**Product**
A tethered camera crawler for inspecting large sewers.

**Who needs it, and why**
Sewer operators survey their own pipes and pay for their own repairs. Today's small crawlers bog down in silt, and long tethers hold them back.

**Where it works**
- Round pipes from 600 mm bore; shafts with 800 mm clear opening
- Wet, gritty sewage; IP68, to 5 m depth
- 75 mm ground clearance over debris

**What it must do**
- Weigh no more than 35 kg
- Pull 240 N of tether drag; drive at 20 m/min or more
- Look all round the pipe wall, and at least 100° to the side of straight ahead, by its own light, in pipes up to 1 m
- Survive a 300 N sideways knock at the camera's tip, and being set down nose first
- Be found from the street with 512 Hz and 33 kHz locators

**What it must fit**
- The operator's 12 mm aramid-braided tether, up to 610 m: two 1.5 mm² power cores, earth, two signal pairs
- The reel's 150 V DC supply; the crawler may draw 270 W
- The reel hauls a dead crawler back with 2000 N. The tether leaves anywhere from level to straight up, and 45° to either side
- The lowering rod, 20 mm across, drilled for an M8 bolt. Lifting gear takes 1280 N and lets go from street level

**Repairs**
- A damaged camera, or whatever runs on the ground, is changed at the roadside with hand tools and without opening the electronics
- Wear parts are standard trade sizes where possible

**Business**
- 150 a year
- Cost to make: under €12,000
- Maker: a precision machine shop. Tooling for the whole product is limited to €5,000; two fitters do the assembly

## Design

**Weight against drag**

Two lines of the brief pull against each other: 240 N of drag and 35 kg at most. At the limit the weight is 343 N, so the ground must give a friction of 0.70, and every kilogram I save costs pull. I want all wheels driven, soft rubber and weight low down.

Tracks would float better on silt, but their belts and rollers wear in grit at the operator's expense. I choose wheels. The parts between body and wheel come out at 90 mm across, so 75 mm of clearance needs wheels of at least 2 × (75 + 45) = 240 mm. The pneumatic size 3.00-4 is 260 mm across, leaves 85 mm and is sold everywhere.

Steering knuckles would add more wet joints, so it skid-steers. On level ground, at a friction of 0.8, a side needs no more torque than its tyres can grip: 0.8 × 343 / 2 × 0.13 m = 17.8 N·m. Pulling 240 N takes 240 × 0.13 / 2 = 15.6 N·m a side.

**Two motors in one row**

Each side gets a 90 W brushless motor with a 159:1 planetary gearhead and a 2:1 bevel pair, 318:1 in all. At 10,000 rpm that is 31 rpm at the wheel, or 25 m/min. The motor's 0.086 N·m becomes 27 N·m before losses; I count on 17.5 rated and 22 peak.

Side by side, two 35 mm motors need 70 mm before any gears. I lay them tail to tail on the centre line, one driving the left front axle, the other the right rear. Spur gears run past them at 18.7 mm from the middle, and the body stays 80 mm wide.

A chain to the other axle would be cheaper, but it stretches and needs a tensioner inside a sealed case. Seven idlers a side, module 1 with 40 teeth, span the 320 mm wheelbase exactly and turn both wheels the same way. If one wheel takes all the peak torque, a tooth carries 22 / 0.02 = 1100 N; over a 10 mm face that is about 280 MPa, or 225 at rated torque. Case-hardened 16MnCr5 lasts at about 300, even in idlers, whose teeth bend both ways.

The axles' worst case is a landing on one wheel with 1280 N, 155 mm from the middle. The bearings sit at 38.5 and 54 mm, so they see 8.3 and 9.6 kN. That rules out ball bearings of this size; a needle and a roller bearing, good for 16 and 14 kN at rest, fit. The 17 mm axle sees 1280 × 101 / 482 = 268 MPa, against about 345 for its steel unhardened.

The body is milled from solid. Aluminium would save more than 4 kg, which I would rather keep as grip. Stainless is almost as heavy but slow to mill, and the cost aim decides for free-cutting brass, nickel-plated. One bar of air inside outweighs 5 m of water. It pushes on the bottom plate with 63 × 382 × 0.1 = 2.4 kN, or 170 N for each of 14 M4 screws.

**A camera that yields**

A fixed wide lens is cheaper but sees pipe joints at a grazing angle. I let a fork rotate endlessly and a head pan ±120° in it, so the lens can face any joint squarely. With half a kilogram 10 mm off its axis, rotation needs 0.05 N·m; the gearmotor and its 3:1 wheel give 0.4. Slip clutches take knocks. Lamps sit in the head and in the fork's tips.

A 300 N knock acts 84 mm ahead of the front rotation bearing. The 12 mm spindle with its 5 mm bore then sees 300 × 84 / 164 = 154 MPa, against about 276 for 6061-T6.

The camera reaches 35 mm ahead of the tyres, so it lands first when the crawler is set down nose first. A rigid mount would take that blow. Mine hinges upward by 90°, and an oil-damped gas spring returns it to a level stop. The wires cross the hinge through a hollow trunnion. The locating coils lie under an ABS hood, because aluminium would screen them.

**Tether and rope**

A swivel at the rear follows the tether: a clevis, a cross link and a socket on two pivots 30 mm apart. Pins carry the pull, and the cable runs slack through the middle. The tether's braid is wedged in a taper. The plug is keyed and drawn home by an M40 × 1.5 nut, so its contacts never twist.

For lifting, a folding bail pivots over the estimated centre of mass. A claw on the lowering rod snaps under its bar, and a cord opens it from the street once the rope is slack.

At 2.3 A, 610 m of tether loses 2.3 × 14.5 Ω = 33 V. The converter therefore accepts 66 to 160 V and makes 48 V.

**Making and mending 150 a year**

With €5,000 for tooling, moulds and dies are out. Housings are milled, shafts and plug parts turned, flat parts laser-cut; even the ABS hood is milled. The rims are spun, and both halves share one form, so one mandrel serves. Motors, bevel gears, bearings, tyres and connector inserts are bought.

Idlers go into the body first. Each axle then enters from outside as a finished cartridge, and its gears are clipped on from below. Motors, bottom plate, swivel, boards and lid follow, then camera, bail and wheels.

At the roadside, one M8 bolt frees a wheel. A knurled ring frees the camera, which is sealed with its own air. Changing axle seals means taking off the bottom plate, so that is workshop work.

**Check against the brief**

- 600 mm pipe: met. At its highest, the bail's top is 417 mm above the floor, and its corner lies 187 mm from the pipe's axis, of 300.
- 800 mm opening: met. With the plug raised, the crawler fits a 672 mm circle.
- Clearance: met, 85 mm under the extensions.
- Mass: about 34.5 kg by estimate, of 35; to be weighed. If it comes out over 35, up to 2 mm comes off the bottom plate.
- Pull: the drive gives 2 × 17.5 / 0.13 = 269 N. At 34.5 kg, 240 N needs a friction of 240 / 338 = 0.71, which slime may not give. To be tested; this is the main weakness. The bottom plate is 10 mm thick to add weight low down: at 8 mm the crawler would be 0.55 kg lighter and need 0.72. The plate's middle lies 14 mm ahead of the bail's pivot, so the extra weight shifts the balance by only 0.2 mm. If slime gives less, I must ask the buyer whether weight or drag can change.
- Speed: met, 25 m/min.
- View: met, endless rotation and ±120°. Light: to be tested.
- Sideways knock: to be tested. The spindle stands it at 154 MPa, but the hinge lies 289 mm behind the tip. Its trunnions bear 21 mm apart; alone they would take 300 × 289 / 21 = 4.1 kN, and the right one would see about 340 MPa, against about 240 for its steel. So the blocks of the level stop catch the arm, 174 mm ahead of the hinge. They stand 0.5 mm off it. The trunnions' play lets the arm swing 0.06 × 174 / 21 = 0.5 mm there and float 0.2 mm more, so it meets the blocks before the trunnions bend; a gap of 1 mm would bend them first. The blocks then take 300 × 289 / 174 = 498 N, and two dowels keep their base from slipping. Bevels lead the arm in on its return, and the lid is screwed down with shims centring the arm between the blocks. The test must include the arm's return with grit in the gaps.
- Nose-first landing: to be tested. The full 90° is free only with the bail folded back. To yield its 35 mm lead the camera needs far less, and the taut rope keeps the bail out of its way: the bar then stands over its pivot, 181 mm behind the front axle, and the camera's hinge lies at 124 mm. The test must include a slack rope, with bail and claw fallen forward. Dead upright the camera doesn't yield: the push passes 10 mm under the hinge and presses the arm on its stop. What arm and hinge then bear must be worked out; if it is too much, the hinge must go below the camera's axis.
- IP68 at 5 m: 1 bar inside against 0.5 outside; to be tested under water.
- 2000 N haul: met in the joint, narrowly; the braid's grip in its taper is to be tested. Pulled 45° sideways, one 8 mm pin takes 2.2 kN and bends at 183 MPa, against about 210 for its steel.
- Tether: its seven cores have seven poles. Whether its jacket, at its thickest, passes the anchor's 12.2 mm bore must be checked.
- Tether angles: met, level to 90° up and ±50°.
- Lift of 1280 N: met. The bail hangs 16° out of upright, and its bar then sees 175 MPa, against about 210 for its steel. Its pins would see 219 MPa, against about 240, if their shoulders worked loose, so they are set with thread locker. Whether it hangs level is to be tested.
- Lowering rod: not met yet. The M8 cross bolt suits it, but the socket is bored to 20 mm, which leaves a 20 mm rod no play; it must be bored wider. Release from the street: to be tested.
- Supply: to be tested. 48 V × 5.1 A is 245 W, about 270 W at the inlet, which leaves no margin. If it draws more, the motor drivers' current limit must come down, which costs pull.
- Locating: to be tested.
- Roadside repair: met for wheels and camera. Tyres, bearings and seals are trade sizes.
- Cost and tooling: not costed; both must be before release, against €12,000 and €5,000. The brass body, milled hood, shared rim mandrel and bought tyres serve them.

One more compromise stays open: the rotation clutch slips at 0.6 N·m, which puts 0.2 on a gearbox rated at 0.15, and the pan clutch at 0.26, which puts 0.08 on one rated at 0.06. Softer disc springs must bring them under 0.45 and 0.19, unless the gearboxes' maker allows such short knocks.

design.py (build123d, millimetres) builds the pieces and their assembly, and ends with product, the parts list, where each made piece names the folder of its shop programs. Part 1 of 5:

FILE: design.py
"""Tethered sewer inspection crawler: drive base, pneumatic wheels, hinged camera mount, pan-and-rotate camera, bail and folding cable socket.

It drives toward -y, its left side is +x, and y = 0 is the front axle. A pair is (from, to); a turned step is (diameter, from, to).
"""
import math
from functools import cache

from build123d import *


X, Y, Z = Vector(1, 0, 0), Vector(0, 1, 0), Vector(0, 0, 1)
CUT, KEEP = Mode.SUBTRACT, Mode.INTERSECT
SIDES = (1, -1)

# ---- Fits and standards
PRESS, PIN_PRESS, SEAT_PRESS, PLAY, LEAD_IN = 0.03, 0.02, 0.008, 0.06, 0.4  # a bought pin's or bearing's interference comes off its hole
RING_PRESS = 0.015  # an outer ring that turns under its load sits in N6
BOND_GAP, DRILL_POINT, JIG_POINT = 0.025, 140, 118
RAMP, SMALL_RAMP = (0.5, 1.5), (0.3, 1)  # a seal or a press fit starts up a ramp, so high and so long
PITCH = {1.6: 0.35, 2: 0.4, 2.5: 0.45, 3: 0.5, 4: 0.7, 5: 0.8, 6: 1, 8: 1.25, 12: 1.75}  # ISO 261
CLEAR = {1.6: 1.8, 2: 2.4, 2.5: 2.9, 3: 3.4, 4: 4.5, 5: 5.5, 6: 6.6, 8: 9}  # ISO 273
CAP_HEAD = {1.6: (3, 1.5), 2: (3.8, 1.5), 2.5: (4.5, 2), 3: (5.5, 2.5), 4: (7, 3), 5: (8.5, 4), 6: (10, 5), 8: (13, 6)}  # ISO 4762: head, key
SMALL_KEY = {2: 1.3, 3: 2, 4: 2.5, 5: 3}
CORD, CORD_GROOVE, CORD_DEPTH = 2, 2.6, 1.55
COVER_CORD, COVER_GROOVE = 1.5, (2, 1.15)
THIN_GASKET, THIN_GAP = 0.5, 0.4

WHEELBASE, TRACK, TYRE_R = 320, 310, 130
CAMERA_Z, PAN_Y, CAMERA_ROLL = 191, -135, 28
HINGE_Y, HINGE_Z, HINGE_SWING = 124, 201, 90
BAIL_Y, BAIL_Z, BAIL_LEAN, BAIL_SWING = 181, 195, 29, 125  # the pivot, over the centre of mass
PLUG_Y, PLUG_Z, LINK_LENGTH = 430, 136, 30
PLUG_RISE, PLUG_TURN, RISE_SWING, TURN_SWING = 45, 45, 90, 50
PAN_SWING = 120
WHEEL_TURNS = (0, 0, 36, 0)  # front left, rear right, rear left, front right

# ---- Body, from the middle of the front axle
BODY_X, BODY_Y, BODY_Z = 40, (-44, 378), (-23, 33)
DECK = TYRE_R + BODY_Z[1]
ROOM_X, ROOM_Y, ROOM_TOP, ROOM_CORNER = 29, (-29, 349), 23, 6.5  # gear room
BEVEL_ROOM, BEVEL_ROOM_R, SUMP_X = (19, 18), 28.5, (6, 19)  # hollows over and under each bevel wheel
WELL_X, WELL_Y, WELL_FLOOR = 18, (351, 371), -5  # the tether's cores rise here
LEAD_SLOT_X, LEAD_SLOT_Y, LEAD_SLOT_CORNER = 18, (152, 174), 4.5
DRAIN_X, DRAIN_END, DRAIN_DEPTH = (16.5, 26.5), -20, 5
PLATE_T, PLATE_BEVEL, PLATE_SEAT, PLATE_NOTCH = 10, 5, 3, 10  # 2 mm of its thickness are there for their weight
PLATE_X = BODY_X - 0.3  # it passes between the seal carriers' flanges
SCREW_X = 36
PLATE_SCREWS = [(s * 33, -38) for s in SIDES] + [(s * SCREW_X, y) for s in SIDES for y in (40, 160, 220, 280, 366)]
TIE_SCREWS = [(s * SCREW_X, 109) for s in SIDES]  # from below, through plate and body into the lid
LID_SCREWS = [(s * SCREW_X, y) for s in SIDES for y in (175, 240, 305, 370)]
BASE_SCREWS = [(s * x, y) for s in SIDES for x, y in ((5.5, 23), (11, 90))]

# ---- Electronics lid, from the deck
LID_X, LID_FRONT, LID_FLANGE, LID_H, LID_ROOF, LID_EDGE = BODY_X - 0.3, 104, 6, 50, 4, 3
BAY_X, BAY_FRONT, BAY_WALL, BAY_CORNER = 31.5, 158, 3.5, 5.5
NOSE_X, NOSE_R, NOSE_ROOT, NOSE_ROOM_X, NOSE_ROOM_FRONT, NOSE_ROOM_END, NOSE_ROOM_H = 13, 12, 8.5, 6.5, 115, 152, 42
LID_CORD_X, LID_CORD_Y, LID_CORD_CORNER = 31.2, (109, 374.5), 8
PLATE_CORD_X, PLATE_CORD_Y, PLATE_CORD_CORNER = 31.4, (-31, 351), 9

# ---- Wheel drive
MODULE, GEAR_TEETH, BACKLASH = 1, 40, 0.08
GEAR_X = (18.7, 28.7)
GEAR_STEP = MODULE * GEAR_TEETH
IDLER_YS = list(range(GEAR_STEP, WHEELBASE, GEAR_STEP))
IDLER_BEARING, IDLER_BEARING_X, IDLER_LIP = (12, 17.1, 28, 8), 19.7, 25  # 6001: bore, inner ring, outside, width
PIN_D, PIN_HEAD, PIN_END = 14, (17.5, 38.5, BODY_X), 17.8
PIN_CLIP, AXLE_CLIP = (11.5, 15, 1), (12, 23, 1.3)  # DIN 471 and DIN 6799: groove, outside, thickness
BEVEL_MODULE, BEVEL_TEETH, BEVEL_FACE, BEVEL_BACKLASH = 1.5, (18, 36), 10, 0.15
BEVEL_HUB, PINION_HUB = (26, 5.5, GEAR_X[0]), (12, 27.5, 39)
PINION_BEARING = (PINION_HUB[0], 16, 10)  # HK1210
MOTOR_D, GEARHEAD_LENGTH, MOTOR_LENGTH, MOTOR_PILOT, MOTOR_BOLT_R = 35, 50, 55, (21, 2), 13
MOTOR_SHAFT, MOTOR_SHAFT_LENGTH, MOTOR_SHAFT_FLAT, MOTOR_THREAD, MOTOR_COUNTERBORE = 8, 22, 3, (3, 7), (6, 3)
BRACKET_X, BRACKET_Y, BRACKET_FOOT, BRACKET_SCREW_X, BRACKET_DOWEL_X = 17.5, (29, 42), -17, 14, 7
BRACKET_DOWEL = (3, 8)
AXLE_NEEDLES, AXLE_BEARING = (17, 22, 30, 13), (17, 25, 40, 12)
AXLE_BEARING_XS, AXLE_SHOULDER, SLEEVE_SEAT, SLEEVE_RELIEF, END_FLOAT = (32, 48), 27, 35, (34, 1), 0.15
AXLE_HEX, AXLE_HEX_END, AXLE_CORNERS, AXLE_TIP, AXLE_FILLET = 14, 32.3, 16, 3.5, 0.6
AXLE_TRACK, AXLE_FLANGE, AXLE_THREAD = (20, 60, 73), (38, 73, 83.5), (8, 17)
GEAR_HUB, SPACER_D = 21.5, 21.5
CARRIER_FLANGE, CARRIER_NOSE, CARRIER_LIP = (62, BODY_X, 44), (46, 44, 72.5), 21
CARRIER_BOLT_R, CARRIER_BOLT_ANGLES, CARRIER_RING, CARRIER_GLAND = 27, (30, 150, 210, 330), (40, 1.5), (43.8, 1.15)
LIP_SEAL, LIP_SEAL_XS = (20, 30, 5), (61.5, 66.5)  # DIN 3760; two in a row, with grease between them

# ---- Extensions and wheels; all share one drive face: a pilot, two pins and a central bolt
EXTENSION_D, EXTENSION_X, EXTENSION_EDGE = 90, (44.5, 77), 0.8
DRIVE_RECESS, DRIVE_PILOT, DRIVE_PIN, DRIVE_PIN_R, DRIVE_PIN_SINK = (64, 5), 10, (6, 12), 14, 7
GRIT_GAP, EXTENSION_SHOULDER = 0.5, 56  # the recess runs close round the seal carrier, as a labyrinth
PILOT_RING, PILOT_RING_SINK, BOLT_SEAL = (37.5, 1.5), 3, (8.7, 14, 1)  # they keep pilots, pins and bolt dry
DRIVE_DEPTH = AXLE_FLANGE[2] - EXTENSION_X[0]
PILOT_RING_Z = DRIVE_DEPTH - DRIVE_PILOT + PILOT_RING_SINK
HUB_SPIGOT, HUB_BORE, HUB_WEB = 56, 50, 9
DRIVE_HOLE_DEPTH = 6  # the pins' holes end blind in the hub's web, whose far side is wet
RIM_T, RIM_SEAT_R, RIM_R, RIM_SEAT_W, RIM_W, RIM_BEND = 2, 50, 58, 20, 26, 2.5  # 4 inch rim
RIM_BOLT_R, RIM_BOLTS = 36, 4
CLINCH_SHANK, CLINCH_BODY, HEAD_POCKET = (6.4, -0.9, 0), (8.7, 0, 2), (10, 5.5)
TYRE_SHOULDER, TYRE_BULGE, TYRE_WALL = (118, 32.5), (88, 35.5), 5
TREAD_PITCHES, TREAD_ROW, TREAD_GROOVE, TREAD_DEPTH = 34, 11.2, 2.6, 3.5
LUG_WIDTH, LUG_END, TYRE_RIBS = 12, (105, 35), (100, 72)
SIPE_R, SIPE_W, SIPE_PITCH, SIPES = (109, 115), 0.8, 2.5, 3
VALVE_R, VALVE_Z, VALVE_ANGLE, VALVE_STEM, VALVE_CAP, VALVE_HOLE = 41, 9, -68, 6, (9.5, 14, 27), 8

# ---- Mount base and rails, from the deck
BASE_X, BASE_Y, BASE_T = 34.5, (4, 100), 6
STOP_X, STOP_Y, STOP_H, STOP_BEVEL = 17.5, (-52, -20), 23, 1  # so close to the arm that they catch it before its trunnions bend
BASE_DOWEL, BASE_DOWELS = (3, 8), [(s * 31, -32) for s in SIDES]
CURB_X, CURB_H, CURB_RELIEF = 25, 20, (28, 36)
RAIL_T, DOUBLER_T, STRIP_T = 2.5, 3, 2.5
RAIL_NOSE = [(-53, 1, 3), (-53, 13), (-40, 37, 3), (22, 29, 20)]
RAIL_TAIL = [(150, 29, 4), (150, 12, 4), (102, 12, 2), (102, 1, 2)]
DOUBLER_TAIL = [(BASE_Y[1], 29, 2), (BASE_Y[1], 1, 2)]
RAIL_NOSE_SCREW, RAIL_SCREWS, RAIL_HOLE = (-46, 8), [(40, 12), (90, 12)], (104, 24.5)
STRIP_Y, STRIP_Z = (2, 125), (8, 16)

# ---- Mount arm, from its top face
ARM_TOP, ARM_X, ARM_Y, ARM_T = 209, 37, (39, 150), 16
CHEEK_X, CHEEK_END, WAIST_X, BRIM_X, BRIM_END, BRIM_T = 33, (20, 31), 26, 36, 8, 2
CHEEK_DEPTH = ARM_TOP - DECK - STOP_H
CHEEK_BOSS, CHEEK_BOSS_X = (12, (-41, -8)), 28
KEEL_X, KEEL_END, KEEL_DEPTH = 17, -3, 44
FORK_GAP_X, FORK_GAP_FRONT = (-CURB_X, NOSE_X + 0.2), 108
ARM_ROOMS = [(7.5, (45, 58), 25.5), (17, (45, 75), 13), (28, (64, 104), 13)]  # half width, length, depth
COIL_SHAFT, EAR_ROOM = (8, 19.5), ((18, 27), (95, 129), 13)
ARM_CORNER, FLANGE_SEAT_X, DOCK_GAP = 4.5, 21, 0.5
TUNNEL_D, TUNNEL_END, BELLY_X, BELLY_Y, BELLY_DEPTH = 10.5, 50, 9.5, (14, 61), 30
TRUNNION_D, TRUNNION_HEAD, TRUNNION_BORE, TRUNNION_TIP, TRUNNION_RING = 10, (12, 1.5), 6, (8, 4), (8.5, 1)
TRUNNION_SEAT = 11  # the O-ring passes it untouched
PLAIN_D, PLAIN_HEAD_D, PULL_THREAD = 12, 13, (3, 4)  # the right trunnion is stouter, as it reaches past the gas spring
STRUT_FOOT, STRUT_CRANK, STRUT_X = (30, 178), (10, -13), (-24.5, -18.5)  # gas spring
STRUT_TUBE, STRUT_ROD, STRUT_EYE, STRUT_PIN = (12, 12, 70), 4, 9, (4, 16)
FOOT_PIN, FOOT_LUG_X, FOOT_LUG_Y = (4, 20), (-18, -10), (24, 36)

# ---- Hood and tail, from their underside
COVER_H, COVER_SIDE_H = 36, 26
ARCH_R = (ARM_X ** 2 + (COVER_H - COVER_SIDE_H) ** 2) / (2 * (COVER_H - COVER_SIDE_H))
HOOD_FRONT, HOOD_BROW, HOOD_CORNER = -60, (12, 10), 3
SEAM_Y, SEAM_ANGLE, SEAM_GAP = 29, 24, 0.4
TAIL_SLOPE_Y, TAIL_END, TAIL_END_H = 40, 134, 8
HOOD_PLATE_Y, HOOD_PLATE_Z, HOOD_PLATE_T, HOOD_PLATE_CORNER = (-53, 26), (3, 21.5), 0.8, 2.5
HOOD_FRAME, HOOD_FRAME_DEPTH = 1.5, 0.4
HOOD_SCREWS = [(s * x, y, 28) for s in SIDES for x, y in ((28, -33), (17, 22))]  # x, y, seat
TAIL_SCREWS = [(s * x, y, z) for x, y, z in ((24, 58, 29), (32.5, 114, 5)) for s in SIDES]
BROW_SCREW, COVER_COUNTERBORE, BROW_COUNTERBORE = (0, -51, 24), 6.5, 9
BROW_BOSS, HOOD_SLEEVE, COVER_THREAD = (8, 6), (3.2, 5), (3, 8)
HOOD_ROOM, HOOD_NOOK, TAIL_ROOMS = (18.5, (-39, 13), 25), (7.5, (0, 24), 20), [(17, (45, 75), 20), (28, (64, 84), 20), (28, (64, 104), 13)]
HOOD_CORD_PATH = [(s * x, y, r) for s in SIDES for x, y, r in [(21.5, -41.5, 8), (21.5, 16.5, 6), (11, 16.5, 3.5), (11, 26.5, 6)][::s]]
TAIL_CORD_PATH = [(19.5, 42.5, 7), (19.5, 61.8, 3.5), (30.5, 61.8, 7), (30.5, 100, 20), (29, 110, 20), (29, 131.5, 6), (15.6, 131.5, 6), (15.6, 106, 4),
                  (-30.5, 106, 7), (-30.5, 61.8, 7), (-19.5, 61.8, 3.5), (-19.5, 42.5, 7)]
TAIL_HOLES, ARM_HOLE, SIDE_HOLE = [(90, 6.5), (99, 11), (127, 5.5)], (48, -6.5), (3, 3)
ARM_SEAM_Y, ARM_SEAM = 99, (1, 0.5)
FILL_VALVE, FILL_THREAD, FILL_HEAD = (50, 16), 6, (9, 3)
LID_VALVE_Y, LID_VALVE_BOSS, FILL_REACH = 364, (357, 7), 6.5
COIL_D, COIL_Y, COIL_X = 12, (-37, 3), 9

# ---- Camera housing, from the front of its flange; z is forward
FLANGE_Y, FLANGE_T, FLANGE_X, FLANGE_ANGLE = -68, 24, 29, 29
FLANGE_SCREWS = [(s * 20, 12) for s in SIDES]
ARM_FRONT = FLANGE_Y + FLANGE_T
FLANGE_FOOT_T, FLANGE_FOOT_R, FLANGE_DOWEL, FLANGE_DOWELS = 13, 6.5, (3, 8), [(s * 17, 4) for s in SIDES]
KEEL_SCREWS, KEEL_THREAD = [(s * 12, -20) for s in SIDES], (4, 10.2)
NECK_D, NECK_LENGTH, NECK_MOUTH, NECK_SHOULDER, NECK_COLLAR = 28, 20.5, 24.2, 21.5, (30.5, 8, 11)
SHANK_D, SHANK_LOBE, SHANK_WALL, SHANK_END, SHANK_FIT = 27, 17, 1.4, -42, 0.05
LOCK_RING, LOCK_THREAD, LOCK_PITCH, LOCK_RELIEF, LOCK_RUNOUT = (36, 0.5, 13), 32, 1, (30.4, 0, 2), 8.8
ROLL_BEARING, ROLL_BEARING_ZS, ROLL_RING = (12, 15.8, 24, 6), (-16, 10), (21, 1.5)  # 6901, which bear 350 N across the camera's tip
ROLL_RING_ROOT, PAN_RING_SEAT = 21.6, 9.7  # turning seals are squeezed 13% only
FINE_MODULE, FINE_BACKLASH, PINION_TEETH, ROLL_TEETH, PAN_TEETH = 0.5, 0.05, 14, 42, 46
ROLL_DROP = FINE_MODULE * (PINION_TEETH + ROLL_TEETH) / 2
ROLL_GEAR_Z, ROLL_HUB, ROLL_SEAT, PINION_W, GEAR_ROOM_TOP = (-19.9, -16.9), 14.5, 9, 3, -16.4
ROLL_SPRING, PAN_SPRING = (9.2, 18, 0.9, 1.1), (9.2, 18, 0.45, 0.65)  # DIN 2093: bore, outside, thickness, fitted height
HOLDER_Z, HOLDER_RECESS, HOLDER_SCREWS, HOLDER_COUNTERBORE = (-34, -22), (16, 5), [(s * 6.2, -8.9) for s in SIDES], (4.3, 4)
CAP_END, CAP_FLOOR, CAP_WAY = -67, -60, 6.5
CAP_SCREW_Z, CAP_SCREW_SINK, CAP_SCREW_HOLE, CAP_THREAD = -38.7, 0.25, (2.1, 5), (2, 3.4)
DOCK_END = FLANGE_Y - CAP_END + DOCK_GAP
CAP_CORD, CAP_GLAND, CAP_NOSE, NOSE_RING, NOSE_SHROUD = 1, (1.4, 0.75), (18, -74, CAP_END), (15, 1.5), 13.2
CAMERA_PLUG, CAMERA_SOCKET, PLUG_KEY_Z, SOCKET_KEY_Z = (12.6, -70, -62), (12.6, -82, -70.4), -64.5, -78.5
CAMERA_PIN, CAMERA_PIN_PITCH, CAMERA_PIN_FIELDS = (0.5, 3), 1.27, [(1.5, 4, 4), (-3.6, 3, 2)]  # height, columns and rows of the slip ring's and the motor's pins
PLUG_KEY, SOCKET_KEY, KEY_SINK = (2.5, 8), (2.5, 12), 1  # each pin stands in a notch of its connector insert
ROLL_MOTOR, PAN_MOTOR = (10, 34, 6, 3), (8, 28, 5, 2.6)  # across, long, nose thread, nose
SMALL_SHAFT, SMALL_FLAT, NOSE_PITCH = 2, 0.8, 0.5
SLIP_RING, SLIP_ROTOR, SLIP_LUGS, SLIP_SCREW_Z = (12.5, -52, -28), (5, -28, -22), (2, 1), -31

# ---- Fork and pan head, from where their axes cross; x is the pan axis, z is forward
CAMERA_R, FORK_Z, FORK_ROOT, FORK_GAP, FORK_EDGE = 30, (-46, 17), -30.5, 15, 1
FORK_AHEAD = FLANGE_Y - PAN_Y
SPINDLE_THREAD, SPINDLE_PITCH, SPINDLE_END, SPINDLE_BORE = 8, 0.75, -93, 5
SPINDLE_MOUTH, LUG_SLOT = (5.4, 4.5), (2.5, 1.3)  # the slip ring's rotor floats in them and is only driven
SPINDLE_RELIEF, SPINDLE_SEAT_END = (-89.3, -88), ROLL_BEARING_ZS[0] + 0.2 - FORK_AHEAD
COVER_SEAT, COVER_SPAN, COVER_ROOF = 20.6, (-43, 14.5), 26
FORK_SCREWS, FORK_SCREW_SEAT = [(s * 15.5, z) for s in SIDES for z in (10, -36.5)], 22.2
FORK_DIMPLE, FORK_DIMPLE_ANGLE, FORK_DIMPLE_Z = (1.5, 1.5), -51, 4
POCKET_Y, POCKET_Z, POCKET_FLOOR, POCKET_CORNER = 12.5, (-41.5, 12.5), 17, 2.5
PAN_JOURNAL, PAN_COLLAR, PAN_BUSH, PAN_BOSS, PAN_RING, PAN_STUB, PAN_BORE = 8, 9.3, (12, 3.5), 15, (8, 1), (6.5, 8), 4
PAN_GEAR_X, PAN_STOP, PAN_STOP_R, PAN_STOP_SINK = (21.4, 24.4), (2.5, 6), 9.5, 1.5
PAN_IDLER_Z, PAN_MOTOR_AT, IDLER_BOSS, IDLER_DOWEL = -FINE_MODULE * PAN_TEETH, (7.5, -36), 8, (3, 8)
PAN_SEAT, PAN_WEB, PAN_THREAD, PAN_WASHER, PULL_FLANGE = 5, 1.4, (3, 6.5), (3.2, 12, 1), (11, 0.8)
PAN_PLATE, PAN_PLATE_CORNER, PAN_PLATE_SCREW = ((-4.5, 12.2), (-40.7, -31.3)), 3, (-1.5, -37.5)
LAMP_WAY_Y, LAMP_WAY_D, TIP_WAY_X = -9.5, 2.8, 18
CAMERA_VALVE, CLUTCH_ROOF = (-10, 23, -38), 27.5
TIP_H, TIP_SCREWS = 9, [(18.7, s * 18) for s in SIDES]
TIP_SLEEVE, TIP_SLEEVE_FLANGE, TIP_SLEEVE_BORE, TIP_BED = (2.6, 0, 3), (3.8, 3, 3.4), 1.7, 0.15
TIP_BOARD_X, TIP_BOARD_Y, TIP_ROOM_H = (17, 23.6), 12.5, 4.5
HEAD_R, HEAD_X, HEAD_SPLIT, HEAD_FRONT, HEAD_WALL = CAMERA_R - 0.1, 14.5, 12, 27, 3
HEAD_ROOMS = [(HEAD_X - HEAD_WALL, 22, 6), (PAN_STUB[1], 22, -14), (PAN_STUB[1], 12, -24)]  # half width, half height, floor
HEAD_SCREWS, HEAD_SCREW_SEAT = [(a * 12, b * 24.6) for a in SIDES for b in SIDES], 13.3
LAMP_X, LAMP_Y, LAMP_SEAT, LAMP_LEDGE = 12.5, (12.5, 23), 16.5, 1.2
LAMP_FLOOR, LAMP_SLOT, LED_PITCH = 1.5, (8.7, 2.6, 2.2), 5  # the slot's half length, half width and corner
LENS_D, GLASS_D, GLASS_T, GLASS_RING = 18, 20, 1, (17.5, 1)
BEZEL_D, BEZEL_T, BEZEL_EAR = 23, 2, 5.4
BEZEL_SCREWS = [(a * 11, b * 7.8) for a in SIDES for b in SIDES]
IMAGER, IMAGER_LENS = (13, 4), (14, 12)

# ---- Bail and claw, from the bail's pivot and from the middle of its bar
BAIL_X, BAIL_LEG, BAIL_BAR, BAIL_H, BAIL_T, BAIL_CORNERS = 76, 20, 26, 213, 10, (18, 8)
BAIL_CRANK, BAIL_FOOT, BAIL_NOTCH = 58, (15, 50), (8, 12, 15)
EYE_D, EYE_X, EYE_NECK = 60, (56, 62), 40
POST_OUTLINE, POST_SCREWS = [(9, -81, 6), (24, -47, 8), (13, 13, 10)], [(15, -47), (-15, -47), (0, -73)]
BAIL_PIN, BAIL_PIN_HEAD, BAIL_PIN_FLATS, BAIL_THREAD, BAIL_RELIEF = 10, (19, 5), 16, (8, 13), (6.2, 2.2)
BAIL_WASHER, BAIL_SPRING, BAIL_SPRINGS = (10.2, 20, 2), (10.2, 20, 0.8, 1), 3  # in series, the springs take up the scatter of the eye's plate
BAIL_STOP, BAIL_STOP_R = (8, 18), 20
CLAW_W, CLAW_BEVEL, CLAW_Z, CLAW_ANGLE, CLAW_THROAT = 40, 10, (-21, 150), 35, 21
CLAW_RELIEF = 5.4  # in the corner of its slot
CLAW_HEEL = -6
CLAW_TOE_BEVEL, CLAW_SPOT, CLAW_SPOT_Z = 4, (13, 0.5), 45
CLAW_SOCKET, ROD_BOLT, ROD_BOLT_Z = (20, 70), 8, 138  # the lowering rod is bolted across in it
CLAW_PIN, CLAW_PIN_HEAD, CLAW_PIN_Z = 8, (12, 2), -13
HOOK_PIVOT, HOOK_PIN, HOOK_SWING, HOOK_NOSE, HOOK_EYE = (-5.5, 26), (8, 30), 32, -7.5, (6, (36, 24))
HOOK_BORE = (HOOK_PIN[0] + 0.2, HOOK_PIVOT)
HOOK_SLOT_W, HOOK_SLOT_FLOOR, HOOK_SLOT_Z = 10.6, -13.5, (12.5, 52.5)
HOOK_JAW = [(7.5, 17.5, 5), (7.5, -6, 2.5), (-5, -6), (-6.5, -4.2), (HOOK_NOSE, -4.2), (HOOK_NOSE, -6), (-1.5, -11.7, 20), (9, -16.8, 30), (20, -19.3, 1)]
HOOK_HEAD = [(20, 18, 3), (42, 18, 5), (42, 30, 5), (24, 30, 2), (20, 36), (-8.6, 36), (-13, 26), (-13, 17.5, 6)]
HOOK_SPRING, HOOK_SPRING_Y, HOOK_SPRING_Z = (0.8, 9.5), 8.5, (34, 56)  # wire, outside
HOOK_SPRING_COILS, HOOK_SPRING_FREE = 8, 30
CLAW_LUG, CLAW_LUG_HOLE = [(0, 52), (18, 58, 2), (18, 88, 2), (0, 122)], (8.5, 84, 9)
RING_R, RING_WIRE, RING_LEAN, GATE_D, GATE_RIVET = 16, 6, 27, 9, (5, 10.4)
RING_STRAIGHT = 40

# ---- Rear joint, from its pivots
CLEVIS_T, CLEVIS_H, CLEVIS_PORT, CLEVIS_THREAD = 10, 22, 22, (5, 12)
CLEVIS_SCREWS = [(a * 33.5, b * 8) for a in SIDES for b in SIDES]
LINK_HALF, YOKE_IN, YOKE_CORNER, LINK_RING, LINK_BORE = 17, 11, 2.7, (11, 19), 20
EAR_R, EAR_IN, EAR_OUT = 15, 18.15, 27
JOINT_PIN, JOINT_BUSH, BUSH_FLANGE = (8, 16), 10, (15, 1)
JOINT_STOP, JOINT_STOP_R, STOP_SLOT_DEPTH = (8, 12), 14, 3.5
GLAND_THREAD, GLAND_PITCH, LINK_CABLE = 12, 1.5, 4.2

# ---- Cable socket and plug, along the socket from the sideways pivot
SOCKET_D, SOCKET_BORE, SOCKET_Z, SOCKET_MOUTH, BOOT_CLOCK = 54, 49, (130, 232), (16, 196), 30
SOCKET_ROOT, SOCKET_SHOULDER, SOCKET_BARREL, BARREL_RELIEF, PLUG_PITCH = 44, 52, (40, 110), (37.7, 96, 99), 1.5  # the barrel's end is threaded
PLUG_COLLAR, PLUG_SPIGOT, SOCKET_SCREW_Z, TUBE_SCREW_SEAT = 126, 144, 137, (4.1, 2.6)
SOCKET_CHAMBER, RECEPTACLE, INSERT, TETHER_PIN, TETHER_PIN_R, EARTH_PIN = 20, (22, 76, 84), (20, 84.5, 96), (1.3, 5.5), 2.6, (0, 5.5)
PLUG_PILOT, PLUG_FLANGE, PLUG_SLEEVE, PLUG_NECK = (31, INSERT[1], 110), (38, 110, 114), (34, 114, 152), (22, 162)
PLUG_NUT, NUT_RUNOUT = (46, 101, 125), 111.6
BARREL_KEY, BARREL_KEY_Z, KEY_SLOT, RECEPTACLE_KEY, INSERT_SCREW = (3, 6), 93, (3.1, 13.3, 97), (3, 10), (3, 6)  # the slot's width, floor and end
SHELL, ANCHOR, ANCHOR_RING, CONE = (24, PLUG_PILOT[1], 126), (24, 120, 149), (20, 2), (18, 14, 120, 136)
SHELL_BORE, SHELL_STEP, SHELL_WINDOW, SHELL_WEB, BRAID_T = 18, 116, (96.5, 115.5), 4, 0.3
SLEEVE_RING, SLEEVE_RING_Z, TETHER_RING, BOOT_BARB = (27, 2), 104, (12, 2), (20.8, 157)
TETHER_D = 12
BOOT_PATH = [(162, 0), (221, 8), (246, 17), (268, 30), (293, 51), (318, 74)]  # along, up
BOOT_STEPS = [(28, 0, 0.3), (25, 0.3, 0.5), (22, 0.5, 0.63), (16, 0.63, 1)]  # across, share of the path
TETHER_PATH = [(340, 113), (355, 146), (379, 218)]

# ---- Boards
BOARD_T, SMALL_BOARD_T, BOARD_X, BOARD_CORNER, STANDOFF_H = 1.6, 1, 26, 3, 6
DRIVE_BOARD_Y, CONTROL_BOARD_Y, POWER_BOARD_Y, BOARD_INSET = (177, 235), (237, 285), (287, 351), 4
THERMAL_PAD_X, THERMAL_PAD_Y, SWITCH_FRONT, SWITCH_H = 25, (-15, -3), -12, 2.4  # from the drive board's middle, under its row of TO-252 switches
BRICK, BRICK_HOLES, BRICK_BOSS = (36.8, 57.9, 12.7), (26.2, 47.2), (6, 2.2)  # DOSA quarter brick
BRICK_PINS, BRICK_PIN_HOLE = [(7.62 * k, 25.4) for k in (-1, 0, 1)] + [(3.81 * k, -25.4) for k in (2, 1, 0, -1, -2)], 1.8  # pins 1 to 8, seen from the pin side
BALLAST, BALLAST_HOLE, BALLAST_Y, BALLAST_POCKET = (16, 21, 5), 5.3, 254, (10, (245, 281), 3)  # TO-247
MOUNT_BOARD_X, MOUNT_BOARD_Y, MOUNT_BOARD_Z, MOUNT_BOARD_SCREWS, MOUNT_BOSS = 27, (65, 103), -10, [(-22, -14), (22, 14)], 8
CLIP_BORE, CLIP_T, CLIP_W, CLIP_REACH, LID_CLIP, FORK_CLIP, FORK_CLIP_BOSS = 2.3, 0.5, 4.6, 4, (2, 156.5, 19), (-4, -17), 7
LINER_WALL, EARTH_AT, EARTH_LUG, EARTH_WASHER = 0.3, (23, 360), 0.8, (4.3, 8, 0.5)
HEAD_BOARD, HEAD_BOARD_SCREWS = (21.6, 42.6), [(s * 7.8, s * 10.5) for s in SIDES]
# The middles of the sockets J1, J2 ... on each board, and their nets from pin 1 on
POWER_PLUGS, CONTROL_PLUGS = [(3, 17), (5, -14), (-9, -14), (-19, -19)], [(-9, 19), (-8, -19), (9.6, -19)]
DRIVE_PLUGS, HEAD_PLUG_Y = [(12, 23), (-8, 24), (12, -17), (-12, -17)], -15
MOUNT_PLUGS = [(13.5, 2.5), (9, -13), (-7, -13), (7, -6), (-6, -6)]
DATA_NETS = ["CANH", "CANL", "LINEP", "LINEN"]
TETHER_NETS, BODY_BUS, CAMERA_BUS = ["+150V", "RETURN", *DATA_NETS], ["AUX48", "GND", *DATA_NETS], ["+12V", "GND", "CANH", "CANL", "VIDP", "VIDN"]
DRIVE_BUS, BALLAST_NETS = ["+48V", "GND"], ["+48V", "DUMP"]
INLET_NETS = [TETHER_NETS[0], None, *TETHER_NETS[1:]]  # an empty pin keeps the poles apart
DRIVE_NETS = ["+5V", "GND", "TACHO1", "TACHO2", "ENABLE", "BRAKE", "DIR1", "DIR2", "PWM1", "PWM2"]
MOTOR_NETS = [[f"U{n}", f"V{n}", f"W{n}", "GND", "+5V", f"HA{n}", f"HB{n}", f"HC{n}"] for n in (1, 2)]
ROLL_NETS, PAN_NETS = ([f"{axis}_P", f"{axis}_N", "+3V3", "GND", f"{axis}_A", f"{axis}_B"] for axis in ("ROLL", "PAN"))
HEAD_BUS, TIP_NETS = ["HEAD12", *CAMERA_BUS[1:]], ["TIP_A", "TIP_K"]
FORK_NETS, COIL_NETS = [*PAN_NETS, *TIP_NETS, *TIP_NETS], ["GND", "COIL1", "GND", "COIL2"]


# ======== Modelling helpers

def both(half):
    return -half, half


def middle(span):
    return (span[0] + span[1]) / 2


def length(span):
    return span[-1] - span[-2]


def polar(radius, angle):
    return radius * math.cos(math.radians(angle)), radius * math.sin(math.radians(angle))


def facing(at, way, x=None):
    """The place at a point whose z axis points along way."""
    return Location(Plane(origin=at, x_dir=x, z_dir=way))


def outline(corners):
    """A closed outline. A third number rounds that corner, or bevels it if it is negative."""
    face = Face(Wire.make_polygon([c[:2] for c in corners]))
    for u, v, size in (c for c in corners if len(c) > 2 and c[2]):
        corner = [min(face.vertices(), key=lambda p: math.hypot(p.X - u, p.Y - v))]
        face = face.fillet_2d(size, corner) if size > 0 else face.chamfer_2d(-size, -size, corner)
    return Sketch([face if face.normal_at().Z > 0 else -face])


def oblong(u, v, corner=0):
    return outline([(u[0], v[0], corner), (u[1], v[0], corner), (u[1], v[1], corner), (u[0], v[1], corner)])


def disc(d, at=(0, 0)):
    return Sketch([Face(Wire.make_circle(d / 2, Plane(origin=(*at, 0))))])


def arc_slot(radius, start, swing, width):
    with BuildSketch() as sketch:
        with BuildLine(mode=Mode.PRIVATE):
            arc = CenterArc((0, 0), radius, start, swing)
        SlotArc(arc, width)
    return sketch.sketch


def pad(sketch, span, along=Z, mode=Mode.ADD):
    """Extrudes a sketch over a span. It is drawn in (y, z) along X, in (x, z) along Y and in (x, y) along Z."""
    plane = Plane.YZ if along == X else Plane.XZ if along == Y else Plane.XY
    extrude(Pos(along * min(span)) * (plane * sketch), abs(length(span)), dir=along, mode=mode)


def turn(corners, place=Location(), mode=Mode.ADD):
    """Revolves an outline of (radius, z) about the z axis of a place."""
    revolve(place * (Plane.XZ * outline(corners)), Axis.Z.located(place), mode=mode)


def steps(*rounds, edge=LEAD_IN):
    """The corners of turned steps, one after the other, with a lead-in at both ends."""
    corners = [(d / 2, z) for d, *span in rounds for z in span]
    return [(*corners[0], -edge), *corners[1:-1], (*corners[-1], -edge)]


def ramped(d, start, end, ramp=RAMP):
    """A step that begins with a ramp; in a bore, the ramp's height is negative."""
    return (d - 2 * ramp[0], start), (d, start + ramp[1], end)


def shaft(*rounds, edge=LEAD_IN, place=Location(), mode=Mode.ADD):
    turn([(0, rounds[0][1]), *steps(*rounds, edge=edge), (0, rounds[-1][2])], place, mode)


def sleeve(outside, inside, edge=LEAD_IN):
    turn(steps(*outside, edge=edge) + steps(*inside, edge=edge)[::-1])


def drill(points, way, *stages, point=False, sink=0, angle=DRILL_POINT):
    """Holes that start at the points and run along way. A stage is (diameter, depth); sink is a 90 degree countersink's diameter."""
    corners, top = [(0, 0)], 0
    for d, depth in stages:
        corners += [(d / 2, top), (d / 2, depth)]
        top = depth
    if sink:
        corners[1:2] = [(sink / 2, 0), (stages[0][0] / 2, (sink - stages[0][0]) / 2)]
    corners.append((0, top + point * d / 2 / math.tan(math.radians(angle / 2))))
    tool = Solid.revolve(Plane.XZ * outline(corners).face(), 360, Axis.Z)
    add([facing(p, way) * tool for p in points], mode=CUT)


def tap(points, way, d, depth):
    """Blind tapped holes, with the core hole running on under the thread."""
    drill(points, way, (d, depth), (d - PITCH[d], depth + 1.6 * PITCH[d]), point=True)


def ring_groove(ring, z):
    """The step that is the groove for an O-ring (bore, cord) on a shaft."""
    return ring[0], z - 0.7 * ring[1], z + 0.7 * ring[1]


def cord_groove(x, y, corner):
    half = CORD_GROOVE / 2
    return oblong(both(x + half), (y[0] - half, y[1] + half), corner + half) - oblong(both(x - half), (y[0] + half, y[1] - half), corner - half)


def seal_groove(path, width):
    outer, inner = (Face(outline(path).wire().offset_2d(s * width / 2)) for s in SIDES)
    return outer - inner


def half_tooth(radius, module, teeth, backlash):
    """Half the angle that a 20 degree involute tooth takes up at a radius."""
    pitch_r, pressure = module * teeth / 2, math.radians(20)
    here = math.acos(min(1, pitch_r * math.cos(pressure) / radius))
    return math.degrees((math.pi * module / 2 - backlash) / (2 * pitch_r) + math.tan(pressure) - pressure - math.tan(here) + here)


@cache
def spur(module, teeth, backlash):
    """A spur gear's outline, with a tooth on +x."""
    pitch_r = module * teeth / 2
    root, tip = pitch_r - 1.25 * module, pitch_r + module
    radii = (root, pitch_r, tip) if teeth > 30 else (root, pitch_r * math.cos(math.radians(20)), pitch_r + 0.2 * module, tip)
    flanks = [[polar(r, 360 * k / teeth + s * half_tooth(r, module, teeth, backlash)) for r in radii] for k in range(teeth) for s in (-1, 1)]
    edges = [Edge.make_three_point_arc(*f[-3:]) for f in flanks] + [Edge.make_line(*f[:2]) for f in flanks if len(f) > 3]
    for k in range(0, len(flanks), 2):
        edges += [Edge.make_line(flanks[k][-1], flanks[k + 1][-1]), Edge.make_line(flanks[k - 1][0], flanks[k][0])]
    return Face(Wire.combine(edges)[0])


def bevel_teeth(teeth, mate, first_gap):
    """The toothed cone of a straight bevel gear, with its apex at the origin."""
    cone, pitch_r = math.atan2(teeth, mate), BEVEL_MODULE * teeth / 2
    reach, back_r = pitch_r / math.sin(cone), pitch_r / math.cos(cone)
    toe = 1 - BEVEL_FACE / reach

    def spot(height, share, aside=0):
        return Vector(pitch_r + height * math.cos(cone), aside, reach * math.cos(cone) - height * math.sin(cone)) * share

    rim = [spot(h * BEVEL_MODULE, share) for h, share in ((-2.5, toe), (1, toe), (1, 1), (-2.5, 1))]
    turn([(0, rim[0].Z), *((p.X, p.Z) for p in rim), (0, rim[-1].Z)])
    virtual = teeth / math.cos(cone)
    flank = [polar(r, 180 / virtual - half_tooth(r, BEVEL_MODULE, virtual, BEVEL_BACKLASH)) for r in (back_r + h * BEVEL_MODULE for h in (-1.25, 0, 1.2))]
    sections = []
    for share in (toe - 0.05, 1.05):
        left, right = ([spot(u - back_r, share, s * v) for u, v in flank] for s in SIDES)
        sections.append(Wire([Edge.make_three_point_arc(*left), Edge.make_line(left[-1], right[-1]), Edge.make_three_point_arc(*right[::-1]), Edge.make_line(right[0], left[0])]))
    gap = Solid.make_loft(sections, ruled=True)
    add([Rot(Z=first_gap + 360 * k / teeth) * gap for k in range(teeth)], mode=CUT)


def mirrored(half):
    """The corners of an outline that is the same on both sides of u = 0."""
    return half + [(-u, *rest) for u, *rest in half[::-1]]


def hexagon(flats):
    return outline([polar(flats / math.sqrt(3), 60 * k) for k in range(6)])


def hex_socket(key, span):
    pad(hexagon(key), span, mode=CUT)


def board_holes(span):
    return [(a * (BOARD_X - BOARD_INSET), b * (length(span) / 2 - BOARD_INSET)) for a in SIDES for b in SIDES]


CARRIER_BOLTS = [polar(CARRIER_BOLT_R, a) for a in CARRIER_BOLT_ANGLES]
MOTOR_BOLTS = [polar(MOTOR_BOLT_R, 45 + 90 * k) for k in range(4)]
RIM_HOLES, RIM_TIES = ([polar(RIM_BOLT_R, 360 * (k + shift) / RIM_BOLTS) for k in range(RIM_BOLTS)] for shift in (0, 0.5))
DRIVE_PINS = [(0, s * DRIVE_PIN_R) for s in SIDES]
PILOT_GROOVE = ring_groove((AXLE_FLANGE[0] + 1.5 * PILOT_RING[1], PILOT_RING[1]), PILOT_RING_Z)
BRICK_SCREWS = [(a * BRICK_HOLES[0] / 2, b * BRICK_HOLES[1] / 2) for a in SIDES for b in SIDES]
STANDOFFS = [(x, middle(span) + y) for span in (DRIVE_BOARD_Y, CONTROL_BOARD_Y) for x, y in board_holes(span)]
BRACKET_YS = (middle(BRACKET_Y), WHEELBASE - middle(BRACKET_Y))
BEVEL_PLACES = (Pos(), Pos(0, WHEELBASE) * Rot(Z=180))
STRUT_HEAD = (HINGE_Y + STRUT_CRANK[0], HINGE_Z + STRUT_CRANK[1])
STRUT_LENGTH = math.dist(STRUT_FOOT, STRUT_HEAD)
HUB_LENGTH = TRACK / 2 - RIM_T - EXTENSION_X[1]
SOCKET_SCREW_WAYS = [Vector(polar(1, 30 + 120 * k)) for k in range(3)]
SPIGOT_SCREW_WAYS = [out.rotate(Axis.Z, -BOOT_CLOCK) for out in SOCKET_SCREW_WAYS]
FORK_DIMPLE_WAY = Vector(polar(1, FORK_DIMPLE_ANGLE))
TETHER_PINS = [polar(TETHER_PIN_R, 60 * k) for k in range(6)] + [EARTH_PIN]
STATOR_PINS, MOTOR_PINS = ([(spot.position.X, spot.position.Y + y) for spot in GridLocations(CAMERA_PIN_PITCH, CAMERA_PIN_PITCH, *count)] for y, *count in CAMERA_PIN_FIELDS)

# ======== Drive base

def make_body():
    """Pressure-tight gear case. The gear room opens downward; the boards stand on its deck."""
    floor, deck = BODY_Z
    wall = BODY_X - ROOM_X
    with BuildPart() as part:
        pad(oblong(both(BODY_X), BODY_Y), BODY_Z)
        pad(oblong(both(ROOM_X), ROOM_Y, ROOM_CORNER), (floor, ROOM_TOP), mode=CUT)
        for place in BEVEL_PLACES:
            pad(place * oblong(*map(both, BEVEL_ROOM), ROOM_CORNER), (ROOM_TOP, BEVEL_ROOM_R), mode=CUT)
        pad(oblong(both(WELL_X), WELL_Y, ROOM_CORNER), (WELL_FLOOR, deck), mode=CUT)
        pad(oblong(both(LEAD_SLOT_X), LEAD_SLOT_Y, ROOM_CORNER), (ROOM_TOP, deck), mode=CUT)
        pad(oblong(DRAIN_X, (BODY_Y[0] - 10, DRAIN_END), LEAD_SLOT_CORNER), (deck - DRAIN_DEPTH, deck), mode=CUT)
        for s in SIDES:
            flank, inward = s * BODY_X, -s * X
            drill([(flank, y, 0) for y in (0, WHEELBASE)], inward, (SLEEVE_SEAT, BODY_X - AXLE_BEARING_XS[0] + END_FLOAT), (AXLE_SHOULDER, wall), sink=SLEEVE_SEAT + 2 * LEAD_IN)
            tap([(flank, y + u, v) for y in (0, WHEELBASE) for u, v in CARRIER_BOLTS], inward, 4, 7.5)
            drill([(flank, y, 0) for y in IDLER_YS], inward, (PIN_HEAD[0] + 0.5, length(PIN_HEAD)))
            drill([(s * PIN_HEAD[1], y, 0) for y in IDLER_YS], inward, (PIN_D, wall), sink=PIN_D + 2 * LEAD_IN)
            tap([(flank, BAIL_Y + y, BAIL_Z - TYRE_R + z) for y, z in POST_SCREWS], inward, 5, 7.2)
        tap([(x, y, floor) for x, y in PLATE_SCREWS], Z, 4, 9)
        drill([(x, y, floor) for x, y in TIE_SCREWS], Z, (CLEAR[4], deck - floor))
        tap([(s * BRACKET_SCREW_X, y, ROOM_TOP) for s in SIDES for y in BRACKET_YS], Z, 4, 6.5)
        drill([(s * BRACKET_DOWEL_X, y, ROOM_TOP) for s in SIDES for y in BRACKET_YS], Z, (BRACKET_DOWEL[0] - PIN_PRESS, BRACKET_DOWEL[1] / 2 + 1), point=True)
        pad(cord_groove(LID_CORD_X, LID_CORD_Y, LID_CORD_CORNER), (deck - CORD_DEPTH, deck), mode=CUT)
        tap([(x, y, deck) for x, y in LID_SCREWS], -Z, 4, 7.5)
        tap([(x, y, deck) for x, y in BASE_SCREWS], -Z, 4, 7.1)
        drill([(x, y, deck) for x, y in BASE_DOWELS], -Z, (BASE_DOWEL[0] - PIN_PRESS, BASE_DOWEL[1] / 2 + 1), point=True)
        pad(oblong(both(BALLAST_POCKET[0]), BALLAST_POCKET[1], LEAD_SLOT_CORNER), (deck - BALLAST_POCKET[2], deck), mode=CUT)
        drill([(0, BALLAST_Y, deck)], -Z, (3, deck - ROOM_TOP))
        tap([(*EARTH_AT, deck)], -Z, 4, 7.5)
        tap([(x, y, deck) for x, y in STANDOFFS] + [(x, middle(POWER_BOARD_Y) + y, deck) for x, y in BRICK_SCREWS], -Z, 3, 7)
        drill([(0, BODY_Y[1], PLUG_Z - TYRE_R)], -Y, (GLAND_THREAD, BODY_Y[1] - WELL_Y[1]))
        tap([(x, BODY_Y[1], PLUG_Z - TYRE_R + z) for x, z in CLEVIS_SCREWS], -Y, *CLEVIS_THREAD)
    return part.part


def make_bottom_plate():
    with BuildPart() as part:
        pad(oblong(both(PLATE_X), BODY_Y), (-PLATE_T, 0))
        chamfer(part.faces().sort_by(Axis.Z)[0].edges(), PLATE_BEVEL)
        for x, y in PLATE_SCREWS + TIE_SCREWS:
            inner = math.copysign(abs(x) - PLATE_NOTCH / 2, x)
            if y < 0:
                notch = oblong((x - PLATE_NOTCH / 2, x + PLATE_NOTCH / 2), (y - 2 * PLATE_NOTCH, y + PLATE_NOTCH / 2), PLATE_NOTCH / 2 - 1)
            else:
                notch = oblong(sorted((inner, 2 * x)), (y - PLATE_NOTCH / 2, y + PLATE_NOTCH / 2), PLATE_NOTCH / 2 - 1)
            pad(notch, (-PLATE_T, -PLATE_SEAT), mode=CUT)
        drill(PLATE_SCREWS + TIE_SCREWS, -Z, (CLEAR[4], PLATE_T))
        pad(cord_groove(PLATE_CORD_X, PLATE_CORD_Y, PLATE_CORD_CORNER), (-CORD_DEPTH, 0), mode=CUT)
        for place in BEVEL_PLACES:
            pad(place * oblong(SUMP_X, both(BEVEL_ROOM[1]), LEAD_SLOT_CORNER), (-BEVEL_ROOM_R - BODY_Z[0], 0), mode=CUT)
    return part.part


def make_lid():
    """Closes the electronics bay. Its hollow nose carries the camera mount's hinge and leads the wires to it."""
    hinge, roof, nose, rear = HINGE_Z - DECK, LID_H - LID_ROOF, HINGE_Y - NOSE_R, BODY_Y[1]
    with BuildPart() as part:
        pad(oblong(both(LID_X), (LID_FRONT, rear)), (0, LID_FLANGE))
        pad(outline([(-BAY_X, 0), (BAY_X, 0), (BAY_X, LID_H, -LID_EDGE), (-BAY_X, LID_H, -LID_EDGE)]), (BAY_FRONT, rear), Y)
        pad(outline([(nose, 0), (BAY_FRONT, 0), (BAY_FRONT, LID_H), (nose, LID_H, NOSE_R)]), both(NOSE_X), X)
        fillet([e for e in part.edges().filter_by(Axis.Z) if abs(abs(e.center().X) - NOSE_X) < 0.01 and abs(e.center().Y - BAY_FRONT) < 0.01], NOSE_ROOT)
        for end, top in ((LID_VALVE_BOSS[0], roof), (WELL_Y[1], LID_H - LID_VALVE_BOSS[1])):
            pad(oblong(both(BAY_X - BAY_WALL), (BAY_FRONT + BAY_WALL, end), BAY_CORNER), (0, top), mode=CUT)
        for end, top in ((NOSE_ROOM_END, NOSE_ROOM_H), (LEAD_SLOT_Y[1], LID_CLIP[2])):
            pad(oblong(both(NOSE_ROOM_X), (NOSE_ROOM_FRONT, end), BAY_CORNER), (0, top), mode=CUT)
        tap([LID_CLIP], Z, 2, 5)
        drill([(NOSE_X, HINGE_Y, hinge)], -X, (TRUNNION_D, NOSE_X - NOSE_ROOM_X + 1), point=True, sink=TRUNNION_D + 4 * LEAD_IN)
        drill([(-NOSE_X, HINGE_Y, hinge)], X, (TRUNNION_TIP[0], TRUNNION_TIP[1] + 0.5))
        drill(LID_SCREWS, Z, (CLEAR[4], LID_FLANGE))
        drill(TIE_SCREWS, Z, (4, LID_FLANGE))
        drill([(0, LID_VALVE_Y, LID_H)], -Z, (FILL_THREAD, LID_VALVE_BOSS[1]))
    return part.part


def make_motor_bracket():
    """Slides along the gear room's ceiling until its slots stop on two dowels, and takes the pinion's tooth load in a needle bearing; z runs along the motor from its face."""
    thick = length(BRACKET_Y)
    with BuildPart() as part:
        pad(oblong(both(BRACKET_X), (BRACKET_FOOT, ROOM_TOP)), (-thick, 0))
        drill([(0, 0)], -Z, (MOTOR_PILOT[0], MOTOR_PILOT[1] + 0.5), (PINION_BEARING[1] - PRESS, thick))
        drill([(x, y, -thick) for x, y in MOTOR_BOLTS], Z, MOTOR_COUNTERBORE, (CLEAR[3], thick))
        drill([(s * BRACKET_SCREW_X, ROOM_TOP, -thick / 2) for s in SIDES], -Y, (CLEAR[4], ROOM_TOP - BRACKET_FOOT))
        with BuildSketch(Plane.XZ.offset(-ROOM_TOP)):
            for s in SIDES:
                SlotCenterPoint((s * BRACKET_DOWEL_X, -thick), (s * BRACKET_DOWEL_X, -thick / 2), BRACKET_DOWEL[0] + PLAY)
        extrude(amount=BRACKET_DOWEL[1] / 2 + 0.5, mode=CUT)
    return part.part


def make_axle_gear():
    span = (0, AXLE_BEARING_XS[0] - GEAR_X[0])
    with BuildPart() as part:
        pad(spur(MODULE, GEAR_TEETH, BACKLASH), (0, length(GEAR_X)))
        pad(disc(GEAR_HUB), span)
        hex_socket(AXLE_HEX, span)
        drill([(0, 0, span[1])], -Z, (AXLE_HEX - 1, span[1]), sink=AXLE_CORNERS + 1)
    return part.part


def make_idler():
    with BuildPart() as part:
        pad(spur(MODULE, GEAR_TEETH, BACKLASH), (0, length(GEAR_X)))
        drill([(0, 0)], Z, (IDLER_BEARING[2] - RING_PRESS, IDLER_BEARING_X + IDLER_BEARING[3] - GEAR_X[0]), (IDLER_LIP, length(GEAR_X)), sink=IDLER_BEARING[2] + 2 * LEAD_IN)
    return part.part


def make_idler_pin():
    """Pressed into the body's flank with sealant; z counts from the body's middle plane."""
    journal, shoulder = IDLER_BEARING[0] + SEAT_PRESS, IDLER_BEARING_X + IDLER_BEARING[3]
    groove = (PIN_CLIP[0], IDLER_BEARING_X - PIN_CLIP[2] - 0.1, IDLER_BEARING_X)
    with BuildPart() as part:
        shaft((journal, PIN_END, groove[1]), groove, (journal, groove[2], shoulder), *ramped(PIN_D + PRESS, shoulder, PIN_HEAD[1], SMALL_RAMP), PIN_HEAD, edge=0.2)
    return part.part


def axle(clip):
    """The gears sit on its hexagon, behind a clip; its flange is the drive face for wheels and extensions. z counts from the body's middle plane."""
    end, face, groove = clip - AXLE_TIP, AXLE_FLANGE[2], (AXLE_CLIP[0], clip - AXLE_CLIP[2] - 0.05, clip)
    with BuildPart() as part:
        shaft((AXLE_CORNERS, end, groove[1]), groove, (AXLE_CORNERS, clip, AXLE_HEX_END), *ramped(AXLE_BEARING[0] + SEAT_PRESS, AXLE_HEX_END, AXLE_TRACK[1], SMALL_RAMP),
              *ramped(*AXLE_TRACK), (AXLE_FLANGE[0] - PLAY, *AXLE_FLANGE[1:]))
        fillet(part.edges().filter_by_position(Axis.Z, AXLE_TRACK[2] - 0.01, AXLE_TRACK[2] + 0.01).sort_by(SortBy.LENGTH)[0], AXLE_FILLET)
        pad(disc(GEAR_HUB) - hexagon(AXLE_HEX - PLAY), (end, AXLE_HEX_END), mode=CUT)
        tap([(0, 0, face)], -Z, *AXLE_THREAD)
        drill([(x, y, face) for x, y in DRIVE_PINS], -Z, (DRIVE_PIN[0] - PIN_PRESS, length(AXLE_FLANGE)))
    return part.part


def make_stub_axle():
    """Carries a bevel wheel and an axle gear."""
    return axle(BEVEL_HUB[1])


def make_short_axle():
    """Carries an axle gear only, which passes between its end and the stub axle's."""
    return axle(GEAR_X[0])


def make_bearing_spacer():
    span = (0, length(AXLE_BEARING_XS) - AXLE_NEEDLES[3])
    with BuildPart() as part:
        sleeve([(SPACER_D, *span)], [(AXLE_BEARING[0] + 0.2, *span)])
    return part.part


def make_bearing_sleeve():
    """Holds the needle bearing in the body's wall, centres the seal carrier and backs the roller bearing's outer ring; z counts from the body's middle plane."""
    start, seat, end = AXLE_BEARING_XS[0], AXLE_BEARING_XS[0] + AXLE_NEEDLES[3], AXLE_BEARING_XS[1] - END_FLOAT
    with BuildPart() as part:
        sleeve([(SLEEVE_SEAT - PRESS, start, BODY_X), (AXLE_BEARING[2] - PRESS, BODY_X, end)],
               [(AXLE_NEEDLES[2], start, seat), (AXLE_SHOULDER, seat, end - SLEEVE_RELIEF[1]), (SLEEVE_RELIEF[0], end - SLEEVE_RELIEF[1], end)])
    return part.part


def make_seal_carrier():
    """Centres on the bearing sleeve, and holds the roller bearing, which locates the axle, and both lip seals."""
    seat, seal = AXLE_BEARING_XS[1] + AXLE_BEARING[3] - BODY_X, LIP_SEAL_XS[1] + LIP_SEAL[2] - BODY_X
    flange, end = length(CARRIER_FLANGE), CARRIER_NOSE[2] - BODY_X
    with BuildPart() as part:
        sleeve([(CARRIER_FLANGE[0], 0, flange), (CARRIER_NOSE[0], flange, end)],
               [(AXLE_BEARING[2], 0, seat), *ramped(LIP_SEAL[1], seat, seal, (-RAMP[0], RAMP[1])), (CARRIER_LIP, seal, end)])
        drill([(0, 0)], Z, CARRIER_GLAND)
        drill(CARRIER_BOLTS, Z, (CLEAR[4], flange))
    return part.part


# ======== Extensions and wheels

def drive_socket():
    """The hollow side of the drive face, at z = 0. Its pilot centres it before the pins are met."""
    drill([(0, 0)], Z, DRIVE_RECESS, (CARRIER_NOSE[0] + 2 * GRIT_GAP, DRIVE_DEPTH - DRIVE_PILOT), sink=DRIVE_RECESS[0] + 2 * EXTENSION_EDGE)
    drill([(0, 0, DRIVE_DEPTH - DRIVE_PILOT)], Z, (AXLE_FLANGE[0], DRIVE_PILOT), (CLEAR[8], HUB_LENGTH), sink=AXLE_FLANGE[0] + 2 * EXTENSION_EDGE)
    shaft(PILOT_GROOVE, edge=0, mode=CUT)
    drill([(x, y, DRIVE_DEPTH) for x, y in DRIVE_PINS], Z, (DRIVE_PIN[0] + 0.1, DRIVE_HOLE_DEPTH), point=True, sink=DRIVE_PIN[0] + 2 * EXTENSION_EDGE)
